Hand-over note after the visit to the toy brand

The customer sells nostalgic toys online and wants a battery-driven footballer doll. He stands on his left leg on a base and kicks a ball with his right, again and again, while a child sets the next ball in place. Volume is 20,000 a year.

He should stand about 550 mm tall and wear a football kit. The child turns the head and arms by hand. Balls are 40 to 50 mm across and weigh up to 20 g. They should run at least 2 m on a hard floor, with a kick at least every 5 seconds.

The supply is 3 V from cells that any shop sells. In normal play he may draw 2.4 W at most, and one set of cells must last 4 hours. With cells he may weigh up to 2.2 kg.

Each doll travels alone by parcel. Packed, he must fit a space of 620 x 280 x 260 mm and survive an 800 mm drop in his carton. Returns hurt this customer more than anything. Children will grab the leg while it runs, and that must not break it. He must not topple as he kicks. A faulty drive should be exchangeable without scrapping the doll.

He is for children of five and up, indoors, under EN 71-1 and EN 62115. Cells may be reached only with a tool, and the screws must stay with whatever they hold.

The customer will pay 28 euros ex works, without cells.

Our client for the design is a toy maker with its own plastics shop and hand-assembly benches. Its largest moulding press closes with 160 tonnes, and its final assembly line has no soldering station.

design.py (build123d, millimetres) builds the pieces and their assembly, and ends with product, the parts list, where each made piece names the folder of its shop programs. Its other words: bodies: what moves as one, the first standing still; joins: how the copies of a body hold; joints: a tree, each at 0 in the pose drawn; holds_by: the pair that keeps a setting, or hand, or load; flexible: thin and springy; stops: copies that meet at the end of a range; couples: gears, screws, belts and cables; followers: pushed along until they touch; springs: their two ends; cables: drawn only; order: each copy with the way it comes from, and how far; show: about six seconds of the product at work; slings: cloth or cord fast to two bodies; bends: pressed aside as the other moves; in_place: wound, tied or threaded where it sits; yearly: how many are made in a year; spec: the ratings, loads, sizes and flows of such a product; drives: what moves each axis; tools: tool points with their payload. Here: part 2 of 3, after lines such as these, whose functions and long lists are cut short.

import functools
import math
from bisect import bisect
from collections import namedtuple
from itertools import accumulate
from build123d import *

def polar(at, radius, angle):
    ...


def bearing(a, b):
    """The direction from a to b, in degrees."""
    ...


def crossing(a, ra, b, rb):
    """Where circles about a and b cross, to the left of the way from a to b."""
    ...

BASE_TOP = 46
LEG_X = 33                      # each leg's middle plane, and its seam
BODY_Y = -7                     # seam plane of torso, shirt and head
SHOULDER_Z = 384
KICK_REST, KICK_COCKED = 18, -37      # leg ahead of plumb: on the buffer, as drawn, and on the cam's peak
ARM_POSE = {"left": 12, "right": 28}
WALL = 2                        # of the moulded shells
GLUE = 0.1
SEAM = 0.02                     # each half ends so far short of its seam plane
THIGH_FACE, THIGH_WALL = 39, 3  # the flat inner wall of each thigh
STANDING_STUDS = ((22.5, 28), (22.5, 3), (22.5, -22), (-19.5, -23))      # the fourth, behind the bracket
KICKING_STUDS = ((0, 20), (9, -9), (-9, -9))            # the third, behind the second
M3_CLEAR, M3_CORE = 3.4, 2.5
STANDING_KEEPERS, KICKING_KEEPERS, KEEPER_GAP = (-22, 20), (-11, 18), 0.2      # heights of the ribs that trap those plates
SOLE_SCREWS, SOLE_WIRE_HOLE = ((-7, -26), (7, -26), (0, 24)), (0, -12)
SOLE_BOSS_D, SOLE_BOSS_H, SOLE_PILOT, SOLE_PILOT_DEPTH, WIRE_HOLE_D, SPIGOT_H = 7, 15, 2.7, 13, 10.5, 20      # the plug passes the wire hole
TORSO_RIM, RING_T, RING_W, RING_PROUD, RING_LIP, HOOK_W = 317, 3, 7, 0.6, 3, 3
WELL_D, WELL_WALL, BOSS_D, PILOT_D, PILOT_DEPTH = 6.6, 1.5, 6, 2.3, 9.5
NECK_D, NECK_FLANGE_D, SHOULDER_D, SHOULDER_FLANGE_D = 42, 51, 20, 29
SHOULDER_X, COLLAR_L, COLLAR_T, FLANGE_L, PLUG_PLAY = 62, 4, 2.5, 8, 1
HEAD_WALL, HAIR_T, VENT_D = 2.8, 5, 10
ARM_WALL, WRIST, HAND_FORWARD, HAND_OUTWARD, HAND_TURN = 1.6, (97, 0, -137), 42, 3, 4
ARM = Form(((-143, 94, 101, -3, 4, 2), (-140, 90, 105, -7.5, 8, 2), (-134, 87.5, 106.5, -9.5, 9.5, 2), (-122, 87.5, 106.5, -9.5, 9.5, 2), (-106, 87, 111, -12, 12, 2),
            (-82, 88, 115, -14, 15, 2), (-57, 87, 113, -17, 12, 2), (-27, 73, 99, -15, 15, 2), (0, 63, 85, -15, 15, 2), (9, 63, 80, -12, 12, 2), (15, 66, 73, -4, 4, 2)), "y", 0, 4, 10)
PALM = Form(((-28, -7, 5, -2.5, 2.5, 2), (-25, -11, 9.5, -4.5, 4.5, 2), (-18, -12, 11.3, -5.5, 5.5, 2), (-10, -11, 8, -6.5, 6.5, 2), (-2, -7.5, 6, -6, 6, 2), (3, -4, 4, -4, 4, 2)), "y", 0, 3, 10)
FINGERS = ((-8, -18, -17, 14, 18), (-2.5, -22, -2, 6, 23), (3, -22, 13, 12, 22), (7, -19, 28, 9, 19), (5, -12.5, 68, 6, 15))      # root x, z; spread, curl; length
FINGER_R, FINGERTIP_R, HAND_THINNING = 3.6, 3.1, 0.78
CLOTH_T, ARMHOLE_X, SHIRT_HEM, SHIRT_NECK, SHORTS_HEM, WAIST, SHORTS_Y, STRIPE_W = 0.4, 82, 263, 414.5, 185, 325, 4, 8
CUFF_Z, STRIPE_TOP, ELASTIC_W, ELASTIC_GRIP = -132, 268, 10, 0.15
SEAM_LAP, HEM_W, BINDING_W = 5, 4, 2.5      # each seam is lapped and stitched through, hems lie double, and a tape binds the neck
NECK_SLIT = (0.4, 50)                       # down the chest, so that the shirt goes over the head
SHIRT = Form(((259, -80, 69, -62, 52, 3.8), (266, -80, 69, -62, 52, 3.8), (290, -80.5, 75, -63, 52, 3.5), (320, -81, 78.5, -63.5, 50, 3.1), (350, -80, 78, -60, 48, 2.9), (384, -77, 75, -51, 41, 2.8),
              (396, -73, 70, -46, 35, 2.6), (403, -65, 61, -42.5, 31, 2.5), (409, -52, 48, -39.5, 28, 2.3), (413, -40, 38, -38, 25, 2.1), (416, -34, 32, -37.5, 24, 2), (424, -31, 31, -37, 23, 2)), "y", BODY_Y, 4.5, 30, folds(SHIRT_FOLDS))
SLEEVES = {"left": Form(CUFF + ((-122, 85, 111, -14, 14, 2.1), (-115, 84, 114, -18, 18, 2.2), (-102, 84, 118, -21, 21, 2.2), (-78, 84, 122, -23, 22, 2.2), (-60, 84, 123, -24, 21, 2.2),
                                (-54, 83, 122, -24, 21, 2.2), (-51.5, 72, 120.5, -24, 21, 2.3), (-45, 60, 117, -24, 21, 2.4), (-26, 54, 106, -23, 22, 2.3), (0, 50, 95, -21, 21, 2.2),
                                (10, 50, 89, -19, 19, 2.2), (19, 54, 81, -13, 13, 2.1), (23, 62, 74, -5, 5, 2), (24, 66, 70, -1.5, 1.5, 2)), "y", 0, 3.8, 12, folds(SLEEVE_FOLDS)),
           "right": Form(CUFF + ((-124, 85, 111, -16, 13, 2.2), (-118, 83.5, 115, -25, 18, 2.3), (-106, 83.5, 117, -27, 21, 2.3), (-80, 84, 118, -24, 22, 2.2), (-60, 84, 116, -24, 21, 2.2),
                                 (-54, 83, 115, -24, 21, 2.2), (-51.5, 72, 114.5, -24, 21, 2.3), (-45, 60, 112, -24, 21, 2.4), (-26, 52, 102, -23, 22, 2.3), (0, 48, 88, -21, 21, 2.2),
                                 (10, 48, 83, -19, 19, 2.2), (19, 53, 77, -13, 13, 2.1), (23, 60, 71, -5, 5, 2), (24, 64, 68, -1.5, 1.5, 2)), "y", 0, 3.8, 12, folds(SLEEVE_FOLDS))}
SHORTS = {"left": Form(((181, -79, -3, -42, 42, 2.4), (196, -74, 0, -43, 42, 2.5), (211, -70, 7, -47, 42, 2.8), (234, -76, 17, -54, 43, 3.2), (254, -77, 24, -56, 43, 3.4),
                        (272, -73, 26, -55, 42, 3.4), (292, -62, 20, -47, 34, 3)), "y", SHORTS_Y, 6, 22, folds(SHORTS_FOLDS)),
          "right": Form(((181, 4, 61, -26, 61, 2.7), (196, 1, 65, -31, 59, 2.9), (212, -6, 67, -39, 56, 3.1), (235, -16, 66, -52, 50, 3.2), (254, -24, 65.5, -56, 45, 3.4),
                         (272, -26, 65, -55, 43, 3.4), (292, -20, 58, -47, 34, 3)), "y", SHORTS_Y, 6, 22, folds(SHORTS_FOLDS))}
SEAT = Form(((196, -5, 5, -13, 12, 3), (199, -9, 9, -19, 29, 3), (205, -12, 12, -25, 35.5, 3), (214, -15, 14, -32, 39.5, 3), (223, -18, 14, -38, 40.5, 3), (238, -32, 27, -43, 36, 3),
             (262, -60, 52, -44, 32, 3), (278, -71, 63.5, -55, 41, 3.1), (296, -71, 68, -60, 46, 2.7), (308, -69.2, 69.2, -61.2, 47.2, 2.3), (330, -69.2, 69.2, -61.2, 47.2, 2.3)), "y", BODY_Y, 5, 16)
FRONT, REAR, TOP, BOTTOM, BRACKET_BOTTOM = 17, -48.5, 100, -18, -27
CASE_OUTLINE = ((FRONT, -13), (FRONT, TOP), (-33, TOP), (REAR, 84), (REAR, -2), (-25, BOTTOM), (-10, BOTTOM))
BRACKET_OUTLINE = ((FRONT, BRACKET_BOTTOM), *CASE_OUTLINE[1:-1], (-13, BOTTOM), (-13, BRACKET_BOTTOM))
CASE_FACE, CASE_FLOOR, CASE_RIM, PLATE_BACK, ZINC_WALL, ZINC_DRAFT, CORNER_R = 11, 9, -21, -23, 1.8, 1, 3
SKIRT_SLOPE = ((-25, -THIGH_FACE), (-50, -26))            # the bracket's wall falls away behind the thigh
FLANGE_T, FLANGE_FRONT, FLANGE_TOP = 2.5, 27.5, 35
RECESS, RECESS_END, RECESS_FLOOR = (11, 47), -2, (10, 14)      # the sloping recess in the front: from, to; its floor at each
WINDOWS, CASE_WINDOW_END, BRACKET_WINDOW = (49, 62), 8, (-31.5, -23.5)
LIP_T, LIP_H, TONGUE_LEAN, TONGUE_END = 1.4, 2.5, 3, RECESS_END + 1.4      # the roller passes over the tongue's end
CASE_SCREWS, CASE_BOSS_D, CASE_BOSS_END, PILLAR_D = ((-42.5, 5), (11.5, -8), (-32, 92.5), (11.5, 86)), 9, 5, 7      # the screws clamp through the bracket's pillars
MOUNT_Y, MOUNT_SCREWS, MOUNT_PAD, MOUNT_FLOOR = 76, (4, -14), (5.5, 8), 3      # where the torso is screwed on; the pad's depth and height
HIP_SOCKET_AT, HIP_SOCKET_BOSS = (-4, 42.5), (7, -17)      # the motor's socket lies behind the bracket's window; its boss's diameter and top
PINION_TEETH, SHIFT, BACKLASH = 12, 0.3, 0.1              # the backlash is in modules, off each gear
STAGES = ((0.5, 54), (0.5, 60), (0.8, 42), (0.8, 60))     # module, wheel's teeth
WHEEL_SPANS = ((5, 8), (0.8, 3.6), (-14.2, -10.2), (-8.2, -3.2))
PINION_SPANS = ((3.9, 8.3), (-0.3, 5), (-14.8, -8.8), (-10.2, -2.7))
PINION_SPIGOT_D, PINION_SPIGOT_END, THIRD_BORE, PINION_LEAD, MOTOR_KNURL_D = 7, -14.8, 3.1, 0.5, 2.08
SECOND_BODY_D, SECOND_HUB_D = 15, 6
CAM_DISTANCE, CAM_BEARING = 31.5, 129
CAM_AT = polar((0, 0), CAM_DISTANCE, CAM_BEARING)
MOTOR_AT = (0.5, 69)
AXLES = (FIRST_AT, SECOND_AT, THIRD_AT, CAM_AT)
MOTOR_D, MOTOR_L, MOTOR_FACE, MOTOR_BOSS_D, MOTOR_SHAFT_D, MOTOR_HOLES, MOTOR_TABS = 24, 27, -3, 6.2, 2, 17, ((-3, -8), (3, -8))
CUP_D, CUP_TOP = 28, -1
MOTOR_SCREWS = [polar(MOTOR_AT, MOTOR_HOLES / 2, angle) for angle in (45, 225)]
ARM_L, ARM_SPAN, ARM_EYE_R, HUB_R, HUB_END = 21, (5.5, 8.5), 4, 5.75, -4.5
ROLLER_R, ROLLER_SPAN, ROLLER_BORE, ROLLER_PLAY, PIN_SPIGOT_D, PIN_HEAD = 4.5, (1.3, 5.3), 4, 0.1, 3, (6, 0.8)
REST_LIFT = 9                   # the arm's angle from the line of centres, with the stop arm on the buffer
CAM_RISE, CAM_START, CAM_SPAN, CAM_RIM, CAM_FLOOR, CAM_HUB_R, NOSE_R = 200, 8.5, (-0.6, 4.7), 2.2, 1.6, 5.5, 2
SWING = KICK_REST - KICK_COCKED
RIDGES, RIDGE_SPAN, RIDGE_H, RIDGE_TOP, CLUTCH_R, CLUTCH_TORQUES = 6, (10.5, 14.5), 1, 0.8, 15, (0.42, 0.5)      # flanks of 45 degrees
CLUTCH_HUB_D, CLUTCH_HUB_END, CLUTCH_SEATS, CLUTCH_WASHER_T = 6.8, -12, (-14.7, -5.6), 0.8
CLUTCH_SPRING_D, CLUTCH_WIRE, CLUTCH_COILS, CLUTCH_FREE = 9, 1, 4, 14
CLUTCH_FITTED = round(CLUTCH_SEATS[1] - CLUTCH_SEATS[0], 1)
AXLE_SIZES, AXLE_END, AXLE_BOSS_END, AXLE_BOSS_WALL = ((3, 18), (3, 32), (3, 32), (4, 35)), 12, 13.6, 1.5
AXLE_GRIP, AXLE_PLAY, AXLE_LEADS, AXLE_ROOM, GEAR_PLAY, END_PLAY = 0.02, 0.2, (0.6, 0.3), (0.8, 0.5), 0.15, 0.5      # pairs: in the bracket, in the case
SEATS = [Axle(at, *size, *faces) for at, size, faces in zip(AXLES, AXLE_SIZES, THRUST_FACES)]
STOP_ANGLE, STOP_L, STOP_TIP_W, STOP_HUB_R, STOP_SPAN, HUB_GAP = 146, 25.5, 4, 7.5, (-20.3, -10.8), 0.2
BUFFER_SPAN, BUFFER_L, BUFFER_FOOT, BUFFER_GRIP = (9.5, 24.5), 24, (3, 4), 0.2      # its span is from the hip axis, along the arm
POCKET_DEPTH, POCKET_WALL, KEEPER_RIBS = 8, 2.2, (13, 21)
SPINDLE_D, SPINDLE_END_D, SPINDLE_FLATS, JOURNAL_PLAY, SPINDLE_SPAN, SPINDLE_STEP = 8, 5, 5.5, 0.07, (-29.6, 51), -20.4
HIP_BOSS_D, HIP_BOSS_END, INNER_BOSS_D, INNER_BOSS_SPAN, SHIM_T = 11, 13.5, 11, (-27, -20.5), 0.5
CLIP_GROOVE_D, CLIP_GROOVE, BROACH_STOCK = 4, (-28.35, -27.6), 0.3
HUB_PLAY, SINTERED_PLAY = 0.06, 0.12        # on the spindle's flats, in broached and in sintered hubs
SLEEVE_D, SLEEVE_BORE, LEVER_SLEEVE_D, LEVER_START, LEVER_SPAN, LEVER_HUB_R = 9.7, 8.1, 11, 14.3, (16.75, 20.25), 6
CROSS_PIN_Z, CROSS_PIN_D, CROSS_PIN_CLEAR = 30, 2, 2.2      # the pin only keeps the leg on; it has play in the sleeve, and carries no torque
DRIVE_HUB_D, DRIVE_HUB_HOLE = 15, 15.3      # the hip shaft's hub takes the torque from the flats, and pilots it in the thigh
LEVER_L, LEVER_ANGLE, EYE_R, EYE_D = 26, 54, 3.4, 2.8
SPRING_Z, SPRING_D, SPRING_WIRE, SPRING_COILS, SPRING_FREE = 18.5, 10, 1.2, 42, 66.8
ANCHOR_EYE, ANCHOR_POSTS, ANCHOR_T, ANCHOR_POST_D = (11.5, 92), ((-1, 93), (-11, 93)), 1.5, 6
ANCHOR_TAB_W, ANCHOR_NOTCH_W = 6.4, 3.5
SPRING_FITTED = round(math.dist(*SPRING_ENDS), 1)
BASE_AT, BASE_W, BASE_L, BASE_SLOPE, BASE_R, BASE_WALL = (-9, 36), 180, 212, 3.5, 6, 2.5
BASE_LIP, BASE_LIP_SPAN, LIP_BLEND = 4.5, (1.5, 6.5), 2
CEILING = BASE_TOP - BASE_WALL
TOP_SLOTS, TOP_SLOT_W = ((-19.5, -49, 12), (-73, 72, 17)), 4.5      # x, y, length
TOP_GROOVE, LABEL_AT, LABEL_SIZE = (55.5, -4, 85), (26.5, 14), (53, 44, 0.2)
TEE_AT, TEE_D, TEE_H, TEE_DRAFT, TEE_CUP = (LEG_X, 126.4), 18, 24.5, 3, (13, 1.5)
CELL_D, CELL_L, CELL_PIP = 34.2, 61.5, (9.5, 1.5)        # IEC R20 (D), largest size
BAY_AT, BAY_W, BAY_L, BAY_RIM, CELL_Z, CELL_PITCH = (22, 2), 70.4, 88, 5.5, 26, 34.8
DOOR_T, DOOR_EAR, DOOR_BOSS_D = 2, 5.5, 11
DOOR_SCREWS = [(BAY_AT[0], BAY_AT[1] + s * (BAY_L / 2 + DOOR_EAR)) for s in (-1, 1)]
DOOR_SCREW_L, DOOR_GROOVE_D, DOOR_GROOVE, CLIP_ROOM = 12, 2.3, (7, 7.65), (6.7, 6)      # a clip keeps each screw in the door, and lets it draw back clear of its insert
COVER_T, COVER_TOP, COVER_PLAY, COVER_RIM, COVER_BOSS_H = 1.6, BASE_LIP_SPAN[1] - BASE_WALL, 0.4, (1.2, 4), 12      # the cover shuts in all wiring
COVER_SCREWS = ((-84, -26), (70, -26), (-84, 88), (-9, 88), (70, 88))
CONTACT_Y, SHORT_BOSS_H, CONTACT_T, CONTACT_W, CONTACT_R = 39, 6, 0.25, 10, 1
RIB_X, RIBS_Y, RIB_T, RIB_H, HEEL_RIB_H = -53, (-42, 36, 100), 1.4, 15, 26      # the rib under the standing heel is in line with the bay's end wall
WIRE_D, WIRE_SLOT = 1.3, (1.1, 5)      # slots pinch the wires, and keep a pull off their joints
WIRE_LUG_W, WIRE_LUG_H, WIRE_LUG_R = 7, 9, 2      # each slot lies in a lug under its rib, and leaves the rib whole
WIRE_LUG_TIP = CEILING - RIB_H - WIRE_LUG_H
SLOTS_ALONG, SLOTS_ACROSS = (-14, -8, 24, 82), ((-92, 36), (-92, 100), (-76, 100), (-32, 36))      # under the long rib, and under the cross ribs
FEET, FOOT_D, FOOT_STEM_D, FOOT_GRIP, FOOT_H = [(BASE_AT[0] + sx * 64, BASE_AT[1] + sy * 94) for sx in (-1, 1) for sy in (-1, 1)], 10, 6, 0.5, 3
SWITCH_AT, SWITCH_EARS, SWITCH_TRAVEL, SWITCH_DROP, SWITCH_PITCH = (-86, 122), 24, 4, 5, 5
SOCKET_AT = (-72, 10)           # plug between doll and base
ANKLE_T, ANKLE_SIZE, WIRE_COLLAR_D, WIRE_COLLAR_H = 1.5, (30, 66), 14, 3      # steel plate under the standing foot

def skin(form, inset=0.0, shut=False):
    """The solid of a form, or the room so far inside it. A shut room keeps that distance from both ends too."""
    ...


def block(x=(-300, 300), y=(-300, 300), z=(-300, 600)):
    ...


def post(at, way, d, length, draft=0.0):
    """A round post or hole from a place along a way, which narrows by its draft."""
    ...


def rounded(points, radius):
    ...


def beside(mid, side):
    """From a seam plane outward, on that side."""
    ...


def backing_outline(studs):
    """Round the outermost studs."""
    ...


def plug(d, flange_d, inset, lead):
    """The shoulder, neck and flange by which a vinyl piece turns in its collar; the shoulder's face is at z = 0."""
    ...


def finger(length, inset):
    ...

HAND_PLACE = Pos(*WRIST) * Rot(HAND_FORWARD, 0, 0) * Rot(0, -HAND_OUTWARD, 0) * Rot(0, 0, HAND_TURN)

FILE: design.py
def arm_body(inset=0.0):
    with BuildPart() as arm:
        add(skin(ARM, inset, True) if inset else skin(ARM))
        add((skin(PALM, HAND_THINNING * inset, True) if inset else skin(PALM)).moved(HAND_PLACE))
        for x, z, spread, curl, length in FINGERS:
            add(finger(length, HAND_THINNING * inset).moved(HAND_PLACE * Pos(x, 0, z) * Rot(0, -spread, 0) * Rot(180 + curl, 0, 0) * Rot(0, 0, 70)))
        add(plug(SHOULDER_D, SHOULDER_FLANGE_D, inset, 11).moved(Plane((SHOULDER_X, 0, 0), x_dir=(0, 0, 1), z_dir=(1, 0, 0)).location))
    return arm.part


def hollow_arm():
    with BuildPart() as arm:
        add(arm_body())
        add(arm_body(ARM_WALL), mode=Mode.SUBTRACT)
        add(post((SHOULDER_X - 22, 0, 0), (1, 0, 0), VENT_D, 12), mode=Mode.SUBTRACT)
    return arm.part


def make_right_arm():
    with BuildPart() as arm:
        add(hollow_arm())
    return arm.part


def make_left_arm():
    with BuildPart() as arm:
        add(hollow_arm())
        mirror(about=Plane.YZ, mode=Mode.REPLACE)
    return arm.part


# ---------------------------------------------------------------- clothes
def arm_place(side):
    return Pos(0, BODY_Y, SHOULDER_Z) * Rot(ARM_POSE[side], 0, 0)


def sleeve_body(side, inset):
    body = skin(SLEEVES[side], inset)
    return body.mirror(Plane.YZ) if side == "left" else body


@functools.cache
def shirt_body(inset):
    """The trunk of the shirt, and its armholes, which lie over the sleeves."""
    return skin(SHIRT, inset).fuse(*(sleeve_body(side, inset - 1.5 * CLOTH_T).moved(arm_place(side)) for side in SLEEVES))


@functools.cache
def shorts_body(inset):
    return skin(SHORTS["left"], inset).fuse(skin(SHORTS["right"], inset), skin(SEAT, inset))


# A panel lies on a body, within its trim. Behind its seam, if it has one, it runs on a layer deeper, under its neighbour. A hem is a span of heights
Panel = namedtuple("Panel", "body trim seam hems", defaults=(None, ()))


def cloth_face(cut, inner, bounds, proud=0.0, beyond=0.0):
    """The solid within the inner or the outer face of a panel, zone by zone. Its hems stand so many layers proud, so far beyond their span."""
    zones = [(int(inner), bounds)]
    if cut.seam is not None:
        own = block(y=(cut.seam + SEAM + inner * CLOTH_T, 300))
        zones = [(inner + 1, bounds - own), (int(inner), bounds & own)]
    for low, high in cut.hems if proud else ():
        (k, where), band = zones.pop(), block(z=(low - beyond, high + beyond))
        zones += [(k - proud, where & band), (k, where - band)]
    with BuildPart() as form:
        for k, where in zones:
            add(cut.body(k * CLOTH_T) & where)
    return form.part


def panel(cut):
    with BuildPart() as cloth:
        add(cloth_face(cut, False, cut.trim, 1))
        add(cloth_face(cut, True, block()), mode=Mode.SUBTRACT)
    return cloth.part


def half_panel(body, seam, side, hems=(), **trim):
    """The front (1) or back (-1) of a garment. The front runs on under the back."""
    if side > 0:
        return Panel(body, block(y=(seam - SEAM_LAP, 100), **trim), seam, hems)
    return Panel(body, block(y=beside(seam, side), **trim), None, hems)


def shirt_panel(side):
    return half_panel(shirt_body, BODY_Y, side, ((0, SHIRT_HEM + HEM_W),), x=(-ARMHOLE_X, ARMHOLE_X), z=(SHIRT_HEM, SHIRT_NECK))


def sleeve_panel(arm, side):
    """It runs on into the armhole, under the shirt; the cuff is knitted to its edge."""
    out = -1 if arm == "left" else 1
    return half_panel(functools.partial(sleeve_body, arm), 0, side, x=beside(out * (ARMHOLE_X - SEAM_LAP), out), z=(CUFF_Z, 100))


def shorts_panel(side):
    """The hem at the waist carries the elastic."""
    return half_panel(shorts_body, SHORTS_Y, side, ((0, SHORTS_HEM + HEM_W), (TORSO_RIM - RING_T - 1, 600)), z=(SHORTS_HEM, WAIST))


def side_tape(leg):
    """The white ribbon over the side seam of the shorts, as it lies sewn on."""
    out = -1 if leg == "left" else 1
    trim = block(beside(out * LEG_X, out), (SHORTS_Y - STRIPE_W / 2, SHORTS_Y + STRIPE_W / 2), (SHORTS_HEM + HEM_W, STRIPE_TOP))
    return panel(Panel(lambda inset: skin(SHORTS[leg], inset - CLOTH_T), trim))


def neck_slit():
    return block((-NECK_SLIT[0] / 2, NECK_SLIT[0] / 2), (0, 100), (SHIRT_NECK - NECK_SLIT[1], 600))


def make_neck_binding():
    """As it lies sewn on, from one edge of the slit to the other."""
    with BuildPart() as binding:
        add(panel(Panel(lambda inset: skin(SHIRT, inset - CLOTH_T), block(z=(SHIRT_NECK - BINDING_W, SHIRT_NECK)))))
        add(neck_slit(), mode=Mode.SUBTRACT)
    return binding.part


def make_shirt_front():
    with BuildPart() as front:
        add(panel(shirt_panel(1)))
        add(neck_slit(), mode=Mode.SUBTRACT)
    return front.part


def make_shirt_back():
    return panel(shirt_panel(-1))


def make_left_sleeve_front():
    return panel(sleeve_panel("left", 1))


def make_left_sleeve_back():
    return panel(sleeve_panel("left", -1))


def make_right_sleeve_front():
    return panel(sleeve_panel("right", 1))


def make_right_sleeve_back():
    return panel(sleeve_panel("right", -1))


def make_shorts_front():
    return panel(shorts_panel(1))


def make_shorts_back():
    return panel(shorts_panel(-1))


def make_left_side_tape():
    return side_tape("left")


def make_right_side_tape():
    return side_tape("right")


# ---------------------------------------------------------------- gear case and bracket
def lean(depth, draft=ZINC_DRAFT):
    return depth * math.tan(math.radians(draft))


def inside_case(inset):
    with BuildSketch() as room:
        add(rounded(CASE_OUTLINE, CORNER_R))
        offset(amount=-inset)
    return room.face()


STOP_PLACE = Rot(0, 0, STOP_ANGLE)      # x runs along the resting stop arm's face, y into the buffer


def tongue_notch(play, depth=4):
    """The gap in the case's front wall that the bracket's tongue fills, and the window beside the motor pinion."""
    low, high, end = RECESS[0] - WALL - play, WINDOWS[1] + play, TONGUE_END + play
    with BuildPart() as notch:
        with BuildSketch(Plane.YZ.offset(FRONT - depth)):
            with BuildLine():
                below, above = lean(end - CASE_RIM, TONGUE_LEAN), lean(CASE_WINDOW_END - end, TONGUE_LEAN)
                Polyline((low - below, CASE_RIM), (low, end), (WINDOWS[0], end), (WINDOWS[0] + above, CASE_WINDOW_END), (high - above, CASE_WINDOW_END), (high + below, CASE_RIM), close=True)
            make_face()
        extrude(amount=depth + 4)
    return notch.part


def gear_case_casting():
    with BuildPart() as case:
        with BuildSketch(Plane.XY.offset(CASE_RIM)):
            add(rounded(CASE_OUTLINE, CORNER_R))
        extrude(amount=CASE_FACE - CASE_RIM, taper=ZINC_DRAFT)
        fillet(case.edges().group_by(Axis.Z)[-1], 0.6)
        with BuildSketch(Plane.XY.offset(CASE_RIM)):
            add(rounded(CASE_OUTLINE, CORNER_R))
            offset(amount=-ZINC_WALL)
        extrude(amount=CASE_FLOOR - CASE_RIM, taper=ZINC_DRAFT, mode=Mode.SUBTRACT)
        fillet(case.edges().filter_by_position(Axis.Z, CASE_FLOOR - 0.01, CASE_FLOOR + 0.01), 0.4)
        add(tongue_notch(GLUE), mode=Mode.SUBTRACT)
        add([post((*at, CASE_FLOOR), (0, 0, -1), CASE_BOSS_D, CASE_FLOOR - CASE_BOSS_END, 3) for at in CASE_SCREWS])
        with BuildSketch(Plane.XY.offset(CASE_FLOOR)):      # pad for the torso's screws
            with Locations((REAR + 1, MOUNT_Y)):
                Rectangle(MOUNT_PAD[0] - 0.5, MOUNT_PAD[1], align=(Align.MIN, Align.CENTER))
        extrude(amount=CASE_RIM + LIP_H + 0.5 - CASE_FLOOR, taper=ZINC_DRAFT)
        with BuildSketch(Plane.XY.offset(CASE_FLOOR)):      # ribs that keep the buffer in its pocket
            with Locations(*[STOP_PLACE * Pos(along, BUFFER_L - POCKET_DEPTH) for along in KEEPER_RIBS]):
                Rectangle(WALL, 2 * POCKET_DEPTH, align=(Align.CENTER, Align.MIN))
            add(inside_case(lean(CASE_FLOOR - CASE_RIM) + 0.2), mode=Mode.INTERSECT)
        extrude(amount=STOP_SPAN[1] + KEEPER_GAP - CASE_FLOOR, taper=ZINC_DRAFT)
        add([post((*axle.at, CASE_FLOOR), (0, 0, -1), axle.d + 2 * AXLE_BOSS_WALL, CASE_FLOOR - axle.high, ZINC_DRAFT) for axle in SEATS])
        add(post((0, 0, CASE_FACE), (0, 0, 1), HIP_BOSS_D, HIP_BOSS_END - CASE_FACE, 2))
        add([post((*axle.at, CASE_FACE), (0, 0, 1), axle.d + 2 * AXLE_BOSS_WALL, AXLE_BOSS_END - CASE_FACE, 2) for axle in SEATS])
        add([post((*at, CASE_FACE), (0, 0, 1), ANCHOR_POST_D + 0.4, SPRING_Z - ANCHOR_T / 2 - CASE_FACE, 1.5) for at in ANCHOR_POSTS])
        add(post((0, 0, CASE_FLOOR), (0, 0, 1), SPINDLE_D - 0.8, HIP_BOSS_END - CASE_FLOOR, 2), mode=Mode.SUBTRACT)
    return case.part


def axle_bore(at, way, d, depth, lead):
    """A blind bore with a flat bottom, and a lead-in of 45 degrees."""
    return post(at, way, d, depth) + post(at, way, d + 2 * lead, lead + 0.1, 45)


def make_gear_case():
    with BuildPart() as case:
        add(gear_case_casting())
        with Locations((0, 0, HIP_BOSS_END)):
            CounterSinkHole(SPINDLE_D / 2, SPINDLE_D / 2 + 0.3, counter_sink_angle=90)
        add([axle_bore((*axle.at, axle.high), (0, 0, 1), axle.d - AXLE_GRIP, AXLE_END + AXLE_ROOM[1] - axle.high, AXLE_LEADS[1]) for axle in SEATS], mode=Mode.SUBTRACT)
        add([post((*at, CASE_BOSS_END), (0, 0, 1), 3, 20) for at in CASE_SCREWS + ANCHOR_POSTS], mode=Mode.SUBTRACT)      # M3
        add([post((REAR - 1, MOUNT_Y, z), (1, 0, 0), 3, MOUNT_PAD[0] + 2) for z in MOUNT_SCREWS], mode=Mode.SUBTRACT)      # M3
    return case.part


def recess():
    """The sloping recess in the bracket's front, which a slide forms."""
    with BuildPart() as pocket:
        with BuildSketch(Plane.YZ.offset(FRONT + 1)):
            with Locations((sum(RECESS) / 2, (CASE_RIM + RECESS_END) / 2)):
                Rectangle(RECESS[1] - RECESS[0] + 0.4, RECESS_END - CASE_RIM - 0.2)
        extrude(amount=-12, taper=2)
        split(bisect_by=Plane((RECESS_FLOOR[0], RECESS[0], 0), z_dir=(RECESS[1] - RECESS[0], RECESS_FLOOR[0] - RECESS_FLOOR[1], 0)))
    return pocket.part


def motor_window():
    with BuildPart() as window:
        with BuildSketch(Plane.YZ.offset(FRONT + 1)):
            with Locations((sum(WINDOWS) / 2, sum(BRACKET_WINDOW) / 2)):
                RectangleRounded(WINDOWS[1] - WINDOWS[0], BRACKET_WINDOW[1] - BRACKET_WINDOW[0], 1.5)
        extrude(amount=-3.6, taper=3)
    return window.part


def skirt_cut():
    with BuildPart() as wedge:
        with BuildSketch(Plane.XZ):
            with BuildLine():
                Polyline(*SKIRT_SLOPE, (-120, SKIRT_SLOPE[1][1]), (-120, -90), (90, -90), (90, -THIGH_FACE), close=True)
            make_face()
        extrude(amount=160, both=True)
    return wedge.part


def buffer_outline():
    """Its foot is caught in the pocket."""
    (near, far), (toe, heel) = BUFFER_SPAN, BUFFER_FOOT
    return ((near, 0), (far, 0), (far, BUFFER_L - heel), (far + toe, BUFFER_L - heel), (far + toe, BUFFER_L), (near, BUFFER_L))


def buffer_pocket():
    near, far = BUFFER_SPAN[0] - POCKET_WALL, BUFFER_SPAN[1] + BUFFER_FOOT[0] + POCKET_WALL
    with BuildPart() as pocket:
        with BuildSketch(Plane.XY.offset(CASE_RIM)):
            with Locations(STOP_PLACE * Pos(near, BUFFER_L - POCKET_DEPTH)):
                Rectangle(far - near, 2 * POCKET_DEPTH, align=Align.MIN)
            add(inside_case(ZINC_WALL + 0.3), mode=Mode.INTERSECT)
        extrude(amount=STOP_SPAN[1] - CASE_RIM, taper=ZINC_DRAFT)
        with BuildSketch(Plane.XY.offset(STOP_SPAN[1])):
            Polygon(*buffer_outline(), align=None, rotation=STOP_ANGLE)
            offset(amount=lean(STOP_SPAN[1] - STOP_SPAN[0]) - BUFFER_GRIP, kind=Kind.INTERSECTION)
        extrude(amount=STOP_SPAN[0] - STOP_SPAN[1], taper=ZINC_DRAFT, mode=Mode.SUBTRACT)
    return pocket.part


def bracket_casting():
    tongue_lean = lean(TONGUE_END - CASE_RIM)
    inner, pin_joint = FRONT - ZINC_WALL, (PLATE_BACK + CASE_BOSS_END) / 2
    with BuildPart() as tongue:      # it carries the recess
        with BuildSketch(Plane.XY.offset(CASE_RIM)):
            low, high, thick = RECESS[0] - 2 * WALL, WINDOWS[1] + WALL, ZINC_WALL + tongue_lean
            with BuildLine():
                Polyline((FRONT, low), (FRONT, high), (inner - tongue_lean, high), (inner - tongue_lean, RECESS[1] + thick),
                         (RECESS_FLOOR[1] - thick, RECESS[1] + thick), (RECESS_FLOOR[0] - thick - 0.5, low), close=True)
            make_face()
        extrude(amount=TONGUE_END - CASE_RIM, taper=ZINC_DRAFT)
        add(tongue_notch(0, 12), mode=Mode.INTERSECT)
    with BuildPart() as bracket:
        with BuildSketch(Plane.XY.offset(-THIGH_FACE)):
            add(rounded(BRACKET_OUTLINE, CORNER_R))
            offset(amount=lean(CASE_RIM + THIGH_FACE))
        extrude(amount=CASE_RIM + THIGH_FACE, taper=ZINC_DRAFT)
        with BuildSketch(Plane.XY.offset(-THIGH_FACE)):      # flange along the front, and an ear behind
            add(rounded(((FRONT - 1, BRACKET_BOTTOM), (FLANGE_FRONT, BRACKET_BOTTOM), (FLANGE_FRONT, FLANGE_TOP - 3), (FRONT - 1, FLANGE_TOP + 3)), 1))
            with Locations(STANDING_STUDS[3]):
                RectangleRounded(2 * 7.5, 11, 2)
        extrude(amount=FLANGE_T, taper=2)
        with BuildSketch(Plane.XY.offset(-THIGH_FACE)):
            add(rounded(BRACKET_OUTLINE, CORNER_R))
            offset(amount=lean(CASE_RIM + THIGH_FACE) - ZINC_WALL)
        extrude(amount=PLATE_BACK + THIGH_FACE, taper=1.5 * ZINC_DRAFT, mode=Mode.SUBTRACT)
        add(skirt_cut(), mode=Mode.SUBTRACT)
        with BuildSketch(Plane.XY.offset(CASE_RIM)):      # the lip that pilots it in the case
            add(rounded(CASE_OUTLINE, CORNER_R))
            offset(amount=-ZINC_WALL - 0.05)
        extrude(amount=LIP_H, taper=3)
        with BuildSketch(Plane.XY.offset(CASE_RIM)):
            add(rounded(CASE_OUTLINE, CORNER_R + 1))
            offset(amount=-ZINC_WALL - LIP_T)
        extrude(amount=LIP_H, taper=-3, mode=Mode.SUBTRACT)
        add([tongue.part, *(post((*at, CASE_RIM), (0, 0, 1), PILLAR_D, CASE_BOSS_END - CASE_RIM, ZINC_DRAFT) for at in CASE_SCREWS)])
        add([recess(), motor_window()], mode=Mode.SUBTRACT)
        add(post((*MOTOR_AT, CUP_TOP), (0, 0, -1), CUP_D, CUP_TOP - CASE_RIM, -ZINC_DRAFT))      # the motor's cup
        add([post((*axle.at, axle.low), (0, 0, -1), axle.d + 2 * AXLE_BOSS_WALL + AXLE_LEADS[0], axle.low - CASE_RIM, -1.2) for axle in SEATS])
        add(post((*CAM_AT, PLATE_BACK), (0, 0, -1), 8, AXLE_ROOM[0] + 1.5, 5))      # closes the bore of the longest axle
        add(post((*HIP_SOCKET_AT, CASE_RIM), (0, 0, 1), HIP_SOCKET_BOSS[0], HIP_SOCKET_BOSS[1] - CASE_RIM, 2))
        add(buffer_pocket())
        add(post((0, 0, CASE_RIM), (0, 0, 1), INNER_BOSS_D, INNER_BOSS_SPAN[1] - CASE_RIM, 2))
        add(post((0, 0, PLATE_BACK), (0, 0, -1), INNER_BOSS_D, PLATE_BACK - INNER_BOSS_SPAN[0], 5))
        add(post((*MOTOR_AT, MOTOR_FACE), (0, 0, -1), MOTOR_D + 0.4, MOTOR_FACE - PLATE_BACK, -1.3), mode=Mode.SUBTRACT)
        add(post((0, 0, INNER_BOSS_SPAN[1]), (0, 0, -1), SPINDLE_END_D - 0.6, INNER_BOSS_SPAN[1] - INNER_BOSS_SPAN[0], 2), mode=Mode.SUBTRACT)
        add([post((*at, pin_joint), (0, 0, s), M3_CLEAR, pin_joint - PLATE_BACK, -ZINC_DRAFT) for at in CASE_SCREWS for s in (-1, 1)], mode=Mode.SUBTRACT)
        add([post((*at, FLANGE_T - THIGH_FACE), (0, 0, -1), M3_CLEAR + 0.2, FLANGE_T, 2) for at in STANDING_STUDS], mode=Mode.SUBTRACT)
        add([post((*at, CUP_TOP), (0, 0, -1), d, CUP_TOP - MOTOR_FACE, 2) for at, d in ((MOTOR_AT, MOTOR_BOSS_D - 0.5), *((at, 2.6) for at in MOTOR_SCREWS))], mode=Mode.SUBTRACT)
    return bracket.part


def make_bracket():
    with BuildPart() as bracket:
        add(bracket_casting())
        with Locations((0, 0, INNER_BOSS_SPAN[1])):
            CounterSinkHole(SPINDLE_END_D / 2, SPINDLE_END_D / 2 + 0.4, counter_sink_angle=90)
        add(post((*MOTOR_AT, CUP_TOP), (0, 0, -1), MOTOR_BOSS_D, 3), mode=Mode.SUBTRACT)
        add([axle_bore((*axle.at, axle.low), (0, 0, -1), axle.d + AXLE_PLAY, axle.low - AXLE_END + axle.length + AXLE_ROOM[0], AXLE_LEADS[0]) for axle in SEATS], mode=Mode.SUBTRACT)
        add(post((*HIP_SOCKET_AT, PLATE_BACK), (0, 0, 1), 3, HIP_SOCKET_BOSS[1] - PLATE_BACK), mode=Mode.SUBTRACT)      # M3
    return bracket.part


# ---------------------------------------------------------------- gears and cam
def teeth(module, count, shift):
    """An involute wheel of 20 degrees with a tooth on +X."""
    pitch, base = module * count / 2, module * count / 2 * math.cos(math.radians(20))
    root, tip = pitch - module * (1.25 - shift), pitch + module * (1 + shift)
    involute = lambda r: math.tan(a := math.acos(min(base / r, 1))) - a
    half = lambda r: math.degrees((math.pi / 2 + 2 * shift * math.tan(math.radians(20)) - BACKLASH) / count + involute(pitch) - involute(r))
    start = max(root, base)
    edges = []
    for k in range(count):
        at = lambda r, s, turn=0: polar((0, 0), r, (k + turn) * 360 / count + s * half(r))
        for s in (-1, 1):
            edges.append(Edge.make_three_point_arc(at(start, s), at(0.55 * start + 0.45 * tip, s), at(tip, s)))
            if start > root:
                edges.append(Edge.make_line(at(root, s), at(start, s)))
        edges += [Edge.make_line(at(tip, -1), at(tip, 1)), Edge.make_line(at(root, 1), at(root, -1, 1))]
    face = Face(Wire(edges))
    return face if face.normal_at().Z > 0 else -face


def toothed(stage, pinion):
    """The teeth of one stage's pinion or wheel, at their place along the axle."""
    module, count = STAGES[stage]
    low, high = (PINION_SPANS if pinion else WHEEL_SPANS)[stage]
    face = teeth(module, PINION_TEETH, SHIFT) if pinion else teeth(module, count, -SHIFT)
    return Solid.extrude(face.moved(Pos(0, 0, low)), (0, 0, high - low))


def tip_radius(stage):
    """Of a stage's pinion."""
    return STAGES[stage][0] * (PINION_TEETH / 2 + 1 + SHIFT)


def make_motor_pinion():
    """Its teeth are chamfered at the end that finds the first gear as the case is closed."""
    low, high = PINION_SPANS[0]
    with BuildPart() as pinion:
        add(toothed(0, True))
        add(post((0, 0, high), (0, 0, -1), 2 * (tip_radius(0) - PINION_LEAD), high - low, -45), mode=Mode.INTERSECT)
        Hole(MOTOR_SHAFT_D / 2)
    return pinion.part


def make_first_gear():
    with BuildPart() as gear:
        add([toothed(0, False), toothed(1, True)])
        with BuildSketch(Plane.XY.offset(WHEEL_SPANS[0][1])):
            Circle(11.2)
            Circle(4.5, mode=Mode.SUBTRACT)
        extrude(amount=-1, taper=5, mode=Mode.SUBTRACT)
        Hole((SEATS[0].d + GEAR_PLAY) / 2)
    return gear.part


def make_second_gear():
    top, shoulder = WHEEL_SPANS[1][1], PINION_SPANS[2][1]
    with BuildPart() as gear:
        add([toothed(1, False), toothed(2, True)])
        add(post((0, 0, shoulder), (0, 0, 1), SECOND_BODY_D, WHEEL_SPANS[1][0] - shoulder, -1))
        with BuildSketch(Plane.XY.offset(top)):
            Circle(SECOND_BODY_D / 2 - 1.6)
            Circle(SECOND_HUB_D / 2, mode=Mode.SUBTRACT)
        extrude(amount=shoulder + WALL - top, taper=1, mode=Mode.SUBTRACT)
        Hole((SEATS[1].d + GEAR_PLAY) / 2)
    return gear.part


def make_third_wheel():
    with BuildPart() as gear:
        add(toothed(2, False))
        with BuildSketch(Plane.XY.offset(WHEEL_SPANS[2][1])):
            Circle(13.4)
            Circle(7.3, mode=Mode.SUBTRACT)
        extrude(amount=-1.6, taper=5, mode=Mode.SUBTRACT)
        Hole(PINION_SPIGOT_D / 2 - 0.02)
    return gear.part


def make_third_pinion():
    """Brass; its knurled spigot is pressed through the third wheel, and its end is the thrust face."""
    with BuildPart() as pinion:
        add(toothed(3, True))
        with BuildSketch(Plane.XY.offset(PINION_SPIGOT_END)):
            Circle(PINION_SPIGOT_D / 2)
        extrude(amount=PINION_SPANS[3][0] - PINION_SPIGOT_END)
        chamfer(pinion.edges().group_by(Axis.Z)[0], 0.4)
        Hole(THIRD_BORE / 2)
    return pinion.part


def roller_at(lift):
    """The middle of the roller, with the follower's arm so many degrees off the line of centres."""
    return polar((0, 0), ARM_L, CAM_BEARING - lift)

COCKED_REACH = math.dist(CAM_AT, roller_at(REST_LIFT + SWING)) - 0.15      # of the roller from the cam's axis; the nose adds the rest
SPIRAL_RATE = (COCKED_REACH - CAM_START) / CAM_RISE
CAM_POSE = bearing(CAM_AT, roller_at(REST_LIFT))      # the spiral begins under the roller, and has not yet reached it


def spiral(angle, inset):
    """A place inside the even spiral on which the middle of the roller rides."""
    reach = CAM_START + SPIRAL_RATE * angle
    return polar(polar((0, 0), reach, -angle), -inset, math.degrees(math.atan(math.degrees(SPIRAL_RATE) / reach)) - angle)


def ridges(side):
    """The clutch's ridges on the wheel (1), or under the cam (-1). Their driving flanks meet in one plane, which is radial at half height."""
    h = RIDGE_H / 2
    with BuildPart() as ridge:
        with BuildSketch(Plane.YZ.offset(RIDGE_SPAN[0])):
            Polygon(*[(side * y, WHEEL_SPANS[3][1] + h + side * z) for y, z in ((h, -h), (-h, h), (-h - RIDGE_TOP, h), (-3 * h - RIDGE_TOP, -h))], align=None)
        extrude(amount=RIDGE_SPAN[1] - RIDGE_SPAN[0])
    return [ridge.part.rotate(Axis.Z, k * 360 / RIDGES) for k in range(RIDGES)]


def make_cam():
    (low, top), flange = CAM_SPAN, WHEEL_SPANS[3][1] + RIDGE_H
    nose = spiral(CAM_RISE, ROLLER_R + NOSE_R)
    hip = crossing(nose, ARM_L + ROLLER_R + NOSE_R, (0, 0), CAM_DISTANCE)      # where the hip axis stands as the roller drops
    step_r = CAM_DISTANCE - CAM_HUB_R
    edge, foot = polar(nose, NOSE_R, bearing(nose, hip)), polar((0, 0), CAM_HUB_R, bearing((0, 0), hip))
    with BuildPart() as cam:
        with BuildSketch(Plane.XY.offset(low)):
            with BuildLine():
                flank = Spline(*[spiral(angle, ROLLER_R) for angle in range(0, CAM_RISE + 1, 10)])
                RadiusArc(flank @ 1, edge, NOSE_R)
                RadiusArc(edge, foot, -step_r)
                ThreePointArc(foot, polar((0, 0), CAM_HUB_R, 60), flank @ 0)
            make_face()
        extrude(amount=top - low, dir=(0, 0, 1))
        with BuildSketch(Plane.XY.offset(top)) as hollow:      # cored out to an even rim
            with BuildLine():
                rim = Spline(*[spiral(angle, ROLLER_R + CAM_RIM) for angle in range(10, CAM_RISE + 11, 10)])
                Polyline(rim @ 1, (0, 0), rim @ 0)
            make_face()
            Circle(CAM_HUB_R, mode=Mode.SUBTRACT)
            with Locations(hip):
                Circle(step_r + CAM_RIM, mode=Mode.SUBTRACT)
            fillet(hollow.vertices(), 0.6)
        extrude(amount=top - low - CAM_FLOOR, dir=(0, 0, -1), mode=Mode.SUBTRACT)
        add([post((0, 0, low), (0, 0, -1), 2 * CLUTCH_R, low - flange, 2), *ridges(-1)])
        Hole((SEATS[3].d + GEAR_PLAY) / 2)
    return cam.part


def make_cam_wheel():
    """It drives the cam by its ridges, and slides back on its axle when they jump."""
    low, web = WHEEL_SPANS[3][0], CLUTCH_SEATS[1]
    with BuildPart() as wheel:
        add([toothed(3, False), *ridges(1)])
        add(post((0, 0, low), (0, 0, 1), 2 * 20.5, web - low, 3), mode=Mode.SUBTRACT)
        add(post((0, 0, web), (0, 0, -1), CLUTCH_HUB_D, web - CLUTCH_HUB_END, 0.6))
        Hole((SEATS[3].d + GEAR_PLAY) / 2)
        add(post((0, 0, low), (0, 0, -1), SEATS[3].d + GEAR_PLAY, low - CLUTCH_HUB_END, -0.6), mode=Mode.SUBTRACT)      # it bears only within the teeth's width
    return wheel.part


def make_clutch_spring():
    with BuildPart() as spring:
        with BuildSketch():
            Circle(CLUTCH_SPRING_D / 2)
            Circle(CLUTCH_SPRING_D / 2 - CLUTCH_WIRE, mode=Mode.SUBTRACT)
        extrude(amount=CLUTCH_FITTED)
    return spring.part


def gear_angles():
    """How the cam wheel, third, second and first gears and the motor pinion are turned, so that their teeth mesh."""
    angles, places = [CAM_POSE], (*AXLES[::-1], MOTOR_AT)
    for (_, count), wheel, pinion in zip(STAGES[::-1], places, places[1:]):
        line = bearing(wheel, pinion)
        angles.append((line + 180 - 180 / PINION_TEETH + (line - angles[-1]) * count / PINION_TEETH) % 360)
    return angles


# ---------------------------------------------------------------- hip
def two_flats(grow=0.0):
    """The spindle's section where it drives a hub. The flats face fore and aft, so its full depth bears a sideways push on the leg."""
    with BuildSketch() as seat:
        Circle((SPINDLE_D - JOURNAL_PLAY + grow) / 2)
        Rectangle(SPINDLE_FLATS + grow, 2 * SPINDLE_D, mode=Mode.INTERSECT)
    return seat.face()


def make_hip_spindle():
    """Only the end within the bracket's bearing is thin."""
    start, end = SPINDLE_SPAN
    thin, thick, step = (SPINDLE_END_D - JOURNAL_PLAY) / 2, (SPINDLE_D - JOURNAL_PLAY) / 2, SPINDLE_STEP
    with BuildPart() as spindle:
        with BuildSketch(Plane.XZ):
            with BuildLine():
                Polyline((0, start), (thin - 0.4, start), (thin, start + 0.4), (thin, CLIP_GROOVE[0]), (CLIP_GROOVE_D / 2, CLIP_GROOVE[0]), (CLIP_GROOVE_D / 2, CLIP_GROOVE[1]),
                         (thin, CLIP_GROOVE[1]), (thin, step), (thick - 0.4, step), (thick, step + 0.4), (thick, end - 0.5), (thick - 0.5, end), (0, end), close=True)
            make_face()
        revolve(axis=Axis.Z)
        add([block(x=sorted((s * SPINDLE_FLATS / 2, s * 10)), z=span) for s in (-1, 1) for span in ((step - 1, ARM_SPAN[1]), (LEVER_START, end + 1))], mode=Mode.SUBTRACT)
        add(post((-10, 0, CROSS_PIN_Z), (1, 0, 0), CROSS_PIN_D, 20), mode=Mode.SUBTRACT)
    return spindle.part


def hub_seat():
    """The sliding fit of follower and stop arm, as the spindle stands at rest."""
    return two_flats(SINTERED_PLAY).moved(Rot(0, 0, KICK_REST))


def follower_outline():
    """As it stands at rest, its arm up toward the cam."""
    with BuildSketch() as lever:
        Circle(HUB_R)
        with Locations(Rot(0, 0, CAM_BEARING - REST_LIFT)):
            Polygon((0, -HUB_R), (ARM_L, -ARM_EYE_R), (ARM_L, ARM_EYE_R), (0, HUB_R), align=None)
            with Locations((ARM_L, 0)):
                Circle(ARM_EYE_R)
    return lever.face()


def make_follower():
    with BuildPart() as follower:
        with BuildSketch(Plane.XY.offset(ARM_SPAN[0])):
            add(follower_outline())
        extrude(amount=ARM_SPAN[1] - ARM_SPAN[0])
        add(post((0, 0, HUB_END), (0, 0, 1), 2 * HUB_R, ARM_SPAN[0] - HUB_END))
        extrude(hub_seat(), amount=30, both=True, mode=Mode.SUBTRACT)
        with Locations(roller_at(REST_LIFT)):
            Hole(PIN_SPIGOT_D / 2)
    return follower.part


def make_roller():
    with BuildPart() as roller:
        with BuildSketch(Plane.XY.offset(ROLLER_SPAN[0])):
            Circle(ROLLER_R)
        extrude(amount=ROLLER_SPAN[1] - ROLLER_SPAN[0])
        chamfer(roller.edges().filter_by(GeomType.CIRCLE), 0.1)
        Hole(ROLLER_BORE / 2)
    return roller.part


def roller_pin_profile():
    """From the middle of its head round to the tip of its spigot."""
    head, journal, spigot = PIN_HEAD[0] / 2, (ROLLER_BORE - ROLLER_PLAY) / 2, PIN_SPIGOT_D / 2 + 0.005
    under, (shoulder, top) = ROLLER_SPAN[0] - ROLLER_PLAY, ARM_SPAN
    return [(0, under - PIN_HEAD[1]), (head, under - PIN_HEAD[1]), (head, under), (journal, under), (journal, shoulder), (spigot, shoulder), (spigot, top - 0.3), (spigot - 0.3, top), (0, top)]


def make_roller_pin():
    """Its knurled spigot is pressed into the follower, up to the shoulder."""
    with BuildPart() as rivet:
        with BuildSketch(Plane.XZ):
            Polygon(*roller_pin_profile(), align=None)
        revolve(axis=Axis.Z)
    return rivet.part


def stop_arm_outline():
    """As it stands at rest, its face flat on the buffer."""
    with BuildSketch() as arm:
        Circle(STOP_HUB_R)
        add(rounded(((0, 0), (0, 0.5 - STOP_HUB_R), (STOP_L, -STOP_TIP_W), (STOP_L, 0)), 1), rotation=STOP_ANGLE)
        fillet([corner for corner in arm.vertices() if math.dist(tuple(corner)[:2], polar((0, 0), STOP_HUB_R, STOP_ANGLE)) < 0.1], 1.5)
    return arm.face()


def make_stop_arm():
    """Its collar keeps the follower up against the end of the flats."""
    with BuildPart() as arm:
        with BuildSketch(Plane.XY.offset(STOP_SPAN[0])):
            add(stop_arm_outline())
        extrude(amount=STOP_SPAN[1] - STOP_SPAN[0])
        add(post((0, 0, STOP_SPAN[1]), (0, 0, 1), 2 * HUB_R, HUB_END - HUB_GAP - STOP_SPAN[1]))
        extrude(hub_seat(), amount=30, both=True, mode=Mode.SUBTRACT)
    return arm.part


def spring_lever_casting():
    with BuildPart() as lever:
        with BuildSketch(Plane.XY.offset(LEVER_SPAN[1])):
            Circle(LEVER_HUB_R)
            with Locations(Rot(0, 0, LEVER_ANGLE - KICK_REST)):
                Polygon((0, -4.5), (LEVER_L, -2.2), (LEVER_L, 2.2), (0, 4.5), align=None)
                with Locations((LEVER_L, 0)):
                    Circle(EYE_R)
        extrude(amount=LEVER_SPAN[0] - LEVER_SPAN[1], taper=1.5)
        add(post((0, 0, LEVER_SPAN[0]), (0, 0, -1), LEVER_SLEEVE_D, LEVER_SPAN[0] - LEVER_START, 2))
        add(post((*polar((0, 0), LEVER_L, LEVER_ANGLE - KICK_REST), LEVER_SPAN[0]), (0, 0, 1), EYE_D + 0.2, LEVER_SPAN[1] - LEVER_SPAN[0], 3), mode=Mode.SUBTRACT)
        with BuildSketch(Plane.XY.offset(LEVER_START)):
            add(two_flats(-BROACH_STOCK))
        extrude(amount=LEVER_SPAN[1] - LEVER_START, taper=2, mode=Mode.SUBTRACT)
    return lever.part


def make_spring_lever():
    with BuildPart() as lever:
        add(spring_lever_casting())
        with BuildSketch(Plane.XY.offset(LEVER_START)):
            add(two_flats(HUB_PLAY))
        extrude(amount=LEVER_SPAN[1] - LEVER_START, mode=Mode.SUBTRACT)
    return lever.part


def hip_shaft_casting():
    """Sleeve, flange and hub. The sleeve clears the spindle: only flange and hub sit on its flats."""
    neck, end = THIGH_FACE - FLANGE_T, SPINDLE_SPAN[1]
    with BuildPart() as shaft:
        with BuildSketch(Plane.XY.offset(THIGH_FACE)):
            add(backing_outline(KICKING_STUDS))
        extrude(amount=FLANGE_T, dir=(0, 0, -1), taper=2)
        add(post((0, 0, LEVER_SPAN[1]), (0, 0, 1), SLEEVE_D, neck - LEVER_SPAN[1], -0.6))
        fillet(shaft.edges().filter_by(GeomType.CIRCLE).filter_by(lambda e: 4.6 < e.radius < 5.2 and abs(e.center().Z - neck) < 0.01), 1.5)
        add(post((0, 0, THIGH_FACE), (0, 0, 1), DRIVE_HUB_D, end - THIGH_FACE, ZINC_DRAFT))
        chamfer(shaft.edges().group_by(Axis.Z)[-1], 0.8)
        add([post((*at, neck), (0, 0, 1), M3_CLEAR + 0.2, FLANGE_T, 2) for at in KICKING_STUDS], mode=Mode.SUBTRACT)
        add(post((0, 0, neck), (0, 0, -1), SLEEVE_BORE, neck - LEVER_SPAN[1], -0.55), mode=Mode.SUBTRACT)
        with BuildSketch(Plane.XY.offset(end)):
            add(two_flats(-BROACH_STOCK))
        extrude(amount=neck - end, taper=0.7, mode=Mode.SUBTRACT)
    return shaft.part


def make_hip_shaft():
    with BuildPart() as shaft:
        add(hip_shaft_casting())
        with BuildSketch(Plane.XY.offset(LEVER_SPAN[1])):
            add(two_flats(HUB_PLAY))
        extrude(amount=SPINDLE_SPAN[1] - LEVER_SPAN[1], mode=Mode.SUBTRACT)
        add(post((-10, 0, CROSS_PIN_Z), (1, 0, 0), CROSS_PIN_CLEAR, 20), mode=Mode.SUBTRACT)
    return shaft.part


def make_buffer():
    with BuildPart() as buffer:
        with BuildSketch(Plane.XY.offset(STOP_SPAN[0])):
            Polygon(*buffer_outline(), align=None)
        extrude(amount=STOP_SPAN[1] - STOP_SPAN[0])
    return buffer.part


def anchor_outline():
    """A strip with a tab for the spring's hook, and a notch beside it that the hook is threaded through."""
    (x, y), rear = ANCHOR_EYE, ANCHOR_POSTS[1][0] - 5.5
    low, high, notch = y - 3.5, y + 6, (x - ANCHOR_TAB_W / 2 - ANCHOR_NOTCH_W, x - ANCHOR_TAB_W / 2)
    return rounded(((rear, low), (notch[0], low), (notch[0], y + 0.5), (notch[1], y + 0.5), (notch[1], low), (x + ANCHOR_TAB_W / 2, low), (x + ANCHOR_TAB_W / 2, high), (rear, high)), 1.5)


def make_spring_anchor():
    with BuildPart() as anchor:
        extrude(anchor_outline(), amount=ANCHOR_T)
        with Locations(*ANCHOR_POSTS):
            Hole(M3_CLEAR / 2)
        with Locations(ANCHOR_EYE):
            Hole(EYE_D / 2)
    return anchor.part


def make_spring():
    with BuildPart() as spring:
        with BuildSketch():
            Circle(SPRING_D / 2)
            Circle(SPRING_D / 2 - SPRING_WIRE, mode=Mode.SUBTRACT)
        extrude(amount=SPRING_FITTED)
    return spring.part


# ---------------------------------------------------------------- base
CONTACTS = [(BAY_AT[0] + sx * CELL_PITCH / 2, BAY_AT[1] + sy * CONTACT_Y) for sy in (1, -1) for sx in (-1, 1)]
ANKLE_SCREWS = [(x - LEG_X, y) for x, y in SOLE_SCREWS]
ANKLE_WIRE_HOLE = (SOLE_WIRE_HOLE[0] - LEG_X, SOLE_WIRE_HOLE[1])
SWITCH_SCREWS = [(SWITCH_AT[0], SWITCH_AT[1] + s * SWITCH_EARS / 2) for s in (-1, 1)]
SWITCH_SLOT = (5.6, 5.6 + SWITCH_TRAVEL)


def base_block(inset, top):
    """The sloping body of the base, or the hollow under it."""
    with BuildPart() as body:
        for z, grow in ((BASE_LIP_SPAN[0], BASE_SLOPE * 1.12), (top, BASE_SLOPE * (BASE_TOP - top) / 40)):
            with BuildSketch(Plane.XY.offset(z)):
                with Locations(BASE_AT):
                    RectangleRounded(BASE_W + 2 * (grow - inset), BASE_L + 2 * (grow - inset), BASE_R + grow - inset)
        loft()
        fillet(body.edges().group_by(Axis.Z)[-1], 3.5 - inset)
    return body.part


def wall(x, y, low):
    """A drafted rib that hangs from the ceiling of the base."""
    with BuildPart() as rib:
        with BuildSketch(Plane.XY.offset(CEILING)):
            with Locations((sum(x) / 2, sum(y) / 2)):
                Rectangle(x[1] - x[0], y[1] - y[0])
        extrude(amount=low - CEILING, taper=0.55)
    return rib.part


def top_openings():
    with BuildSketch(Plane.XY.offset(BASE_TOP)) as openings:
        for x, y, length in TOP_SLOTS:
            with Locations((x, y)):
                RectangleRounded(TOP_SLOT_W, length, 0.8)
        with Locations(SWITCH_AT):
            RectangleRounded(*SWITCH_SLOT, 0.5)
        with Locations(*ANKLE_SCREWS):
            Circle(4.1 / 2)
        with Locations(ANKLE_WIRE_HOLE):
            Circle(WIRE_HOLE_D / 2 + 0.2)
    return openings.sketch


def tee_hollow(wall):
    """What lies so far inside the tee."""
    return post((*TEE_AT, CEILING), (0, 0, 1), TEE_D - 2 * wall, BASE_WALL + TEE_H - TEE_CUP[1] - wall, TEE_DRAFT)


def make_base():
    down = (0, 0, -1)
    (x0, x1), (y0, y1) = ((c - size / 2 - BASE_SLOPE, c + size / 2 + BASE_SLOPE) for c, size in zip(BASE_AT, (BASE_W, BASE_L)))
    within = base_block(BASE_WALL / 2, BASE_TOP - BASE_WALL / 2)      # the ribs run into the sloping walls
    bay_x, bay_y = ((c - size / 2 - 1, c + size / 2 + 1) for c, size in zip(BAY_AT, (BAY_W, BAY_L)))
    with BuildPart() as base:
        add(base_block(0, BASE_TOP))
        with BuildSketch(Plane.XY.offset(BASE_LIP_SPAN[0])):      # the foot lip
            with Locations(BASE_AT):
                RectangleRounded(BASE_W + 2 * (BASE_SLOPE + BASE_LIP), BASE_L + 2 * (BASE_SLOPE + BASE_LIP), BASE_R + 1)
        lip = extrude(amount=BASE_LIP_SPAN[1] - BASE_LIP_SPAN[0], taper=3)
        fillet(base.edges().filter_by_position(Axis.Z, BASE_LIP_SPAN[1] - 0.01, BASE_LIP_SPAN[1] + 0.01).filter_by(lambda e: lip.faces().sort_by(Axis.Z)[-1].outer_wire().distance_to(e @ 0.5) < 0.01), 2)
        fillet(base.faces().filter_by(Plane.XY).filter_by_position(Axis.Z, BASE_LIP_SPAN[1] - 0.01, BASE_LIP_SPAN[1] + 0.01)[0].inner_wires()[0].edges(), LIP_BLEND)
        add(base_block(BASE_WALL, CEILING), mode=Mode.SUBTRACT)
        with BuildSketch(Plane.XY.offset(BASE_LIP_SPAN[0])):
            with Locations(BASE_AT):
                RectangleRounded(BASE_W + 2 * (BASE_SLOPE + BASE_LIP - WALL), BASE_L + 2 * (BASE_SLOPE + BASE_LIP - WALL), BASE_R)
        extrude(amount=COVER_TOP - BASE_LIP_SPAN[0], taper=3, mode=Mode.SUBTRACT)
        with BuildSketch(Plane.XY.offset(CEILING)):      # the battery bay
            with Locations(BAY_AT):
                RectangleRounded(BAY_W + 2 * 2.2, BAY_L + 2 * 2.2, 3.2)
                RectangleRounded(BAY_W, BAY_L, 1, mode=Mode.SUBTRACT)
        extrude(amount=BAY_RIM - CEILING, taper=0.55)
        low, t, w = CEILING - RIB_H, RIB_T / 2, WIRE_LUG_W / 2
        add(wall((RIB_X - t, RIB_X + t), (y0, y1), low) & within)
        add([wall(span, (y - t, y + t), CEILING - depth) & within for y, depth in zip(RIBS_Y, (HEEL_RIB_H, RIB_H, RIB_H))
             for span in (((x0, bay_x[0]), (bay_x[1], x1)) if y < bay_y[1] else ((x0, x1),))])
        lugs = [*((RIB_X, y, t, w) for y in SLOTS_ALONG), *((x, y, w, t) for x, y in SLOTS_ACROSS)]
        add([wall((x - a, x + a), (y - b, y + b), WIRE_LUG_TIP) for x, y, a, b in lugs])
        fillet(base.edges().filter_by(lambda e: e.length < RIB_T and any(math.dist(e.center(), (x, y, low)) < w for x, y, *_ in lugs)), WIRE_LUG_R)
        with BuildSketch(*[Plane.YZ.shift_origin((0, y, WIRE_LUG_TIP)).offset(RIB_X) for y in SLOTS_ALONG], *[Plane.XZ.shift_origin((x, 0, WIRE_LUG_TIP)).offset(-y) for x, y in SLOTS_ACROSS]):
            Trapezoid(WIRE_SLOT[0] + 2 * lean(WIRE_SLOT[1], 2), WIRE_SLOT[1], 88, align=(Align.CENTER, Align.MIN))
        extrude(amount=RIB_T, both=True, mode=Mode.SUBTRACT)
        add([wall(sorted((x + s * 7, BAY_AT[0] + s * (BAY_W / 2 + 1))), sorted(BAY_AT[1] + s * (CELL_L / 2 - CELL_PIP[1] + d) for d in (0.1, 1.8)), CELL_Z - 6)
             for s, x in ((1, CONTACTS[1][0]), (-1, CONTACTS[0][0]))])      # a cell put in backward stops on these, short of its contact
        add([post((*at, CEILING), down, DOOR_BOSS_D, CEILING - BAY_RIM, 0.55) for at in DOOR_SCREWS])
        add([post((*at, CEILING), down, FOOT_STEM_D + 3.6, CEILING - FOOT_H, 0.55) for at in FEET])
        add([post((*at, CEILING), down, BOSS_D, SHORT_BOSS_H, 1) for at in (*CONTACTS, SOCKET_AT)])
        add([post((*at, CEILING), down, 4.6, SWITCH_DROP, 1) for at in SWITCH_SCREWS])
        add([post((*at, CEILING - COVER_BOSS_H), (0, 0, 1), BOSS_D, COVER_BOSS_H, -0.6) for at in COVER_SCREWS])
        add([post((*at, CEILING - COVER_BOSS_H), (0, 0, 1), PILOT_D, COVER_BOSS_H, 0.5) for at in COVER_SCREWS], mode=Mode.SUBTRACT)
        add(post((*TEE_AT, BASE_TOP), (0, 0, 1), TEE_D, TEE_H, TEE_DRAFT))
        add([post((*TEE_AT, BASE_TOP + TEE_H), down, *TEE_CUP, 45), tee_hollow(WALL)], mode=Mode.SUBTRACT)
        add([post((*at, BAY_RIM), (0, 0, 1), *CLIP_ROOM, 0.55) for at in DOOR_SCREWS], mode=Mode.SUBTRACT)
        add([solid for at, d, end in (*((at, 4, BAY_RIM + CLIP_ROOM[1]) for at in DOOR_SCREWS), *((at, FOOT_STEM_D, FOOT_H) for at in FEET))
             for solid in (post((*at, end), (0, 0, 1), d, 7), post((*at, end + 7), (0, 0, 1), d, CEILING - end - 7, 0.55))], mode=Mode.SUBTRACT)
        add([post((*at, CEILING - SHORT_BOSS_H), (0, 0, 1), PILOT_D, SHORT_BOSS_H + 0.8, 0.5) for at in (*CONTACTS, SOCKET_AT)], mode=Mode.SUBTRACT)
        add([post((*at, CEILING - SWITCH_DROP), (0, 0, 1), 1.7, SWITCH_DROP + 1, 0.5) for at in SWITCH_SCREWS], mode=Mode.SUBTRACT)
        with BuildSketch(Plane.XZ.offset(-bay_y[1])) as ways:      # ways for the two wires out of the bay
            with Locations(*[(x, BAY_RIM) for x, _ in CONTACTS[:2]]):
                Trapezoid(4, CEILING - 3 - BAY_RIM, 89, align=(Align.CENTER, Align.MIN))
            fillet(ways.vertices().group_by(Axis.Y)[-1], 1.2)
        extrude(amount=2, both=True, mode=Mode.SUBTRACT)
        add(post((*ANKLE_WIRE_HOLE, CEILING), down, WIRE_COLLAR_D, WIRE_COLLAR_H, 2))      # keeps the wires off the ankle plate
        add(post((*ANKLE_WIRE_HOLE, CEILING - WIRE_COLLAR_H), (0, 0, 1), WIRE_HOLE_D + 0.6, WIRE_COLLAR_H, 2), mode=Mode.SUBTRACT)
        extrude(top_openings(), amount=-BASE_WALL, taper=3, mode=Mode.SUBTRACT)
        with BuildSketch(Plane.XY.offset(BASE_TOP)):
            with Locations(TOP_GROOVE[:2]):
                RectangleRounded(2.6, TOP_GROOVE[2], 1)
        extrude(amount=-0.9, taper=15, mode=Mode.SUBTRACT)
    return base.part


def door_outline(grow=0.0):
    with BuildSketch() as plate:
        RectangleRounded(BAY_W + 4 + 2 * grow, BAY_L + 4 + 2 * grow, 3 + grow)
        SlotCenterToCenter(BAY_L + 2 * DOOR_EAR, DOOR_BOSS_D + 2 * grow, rotation=90)
    return plate.face()
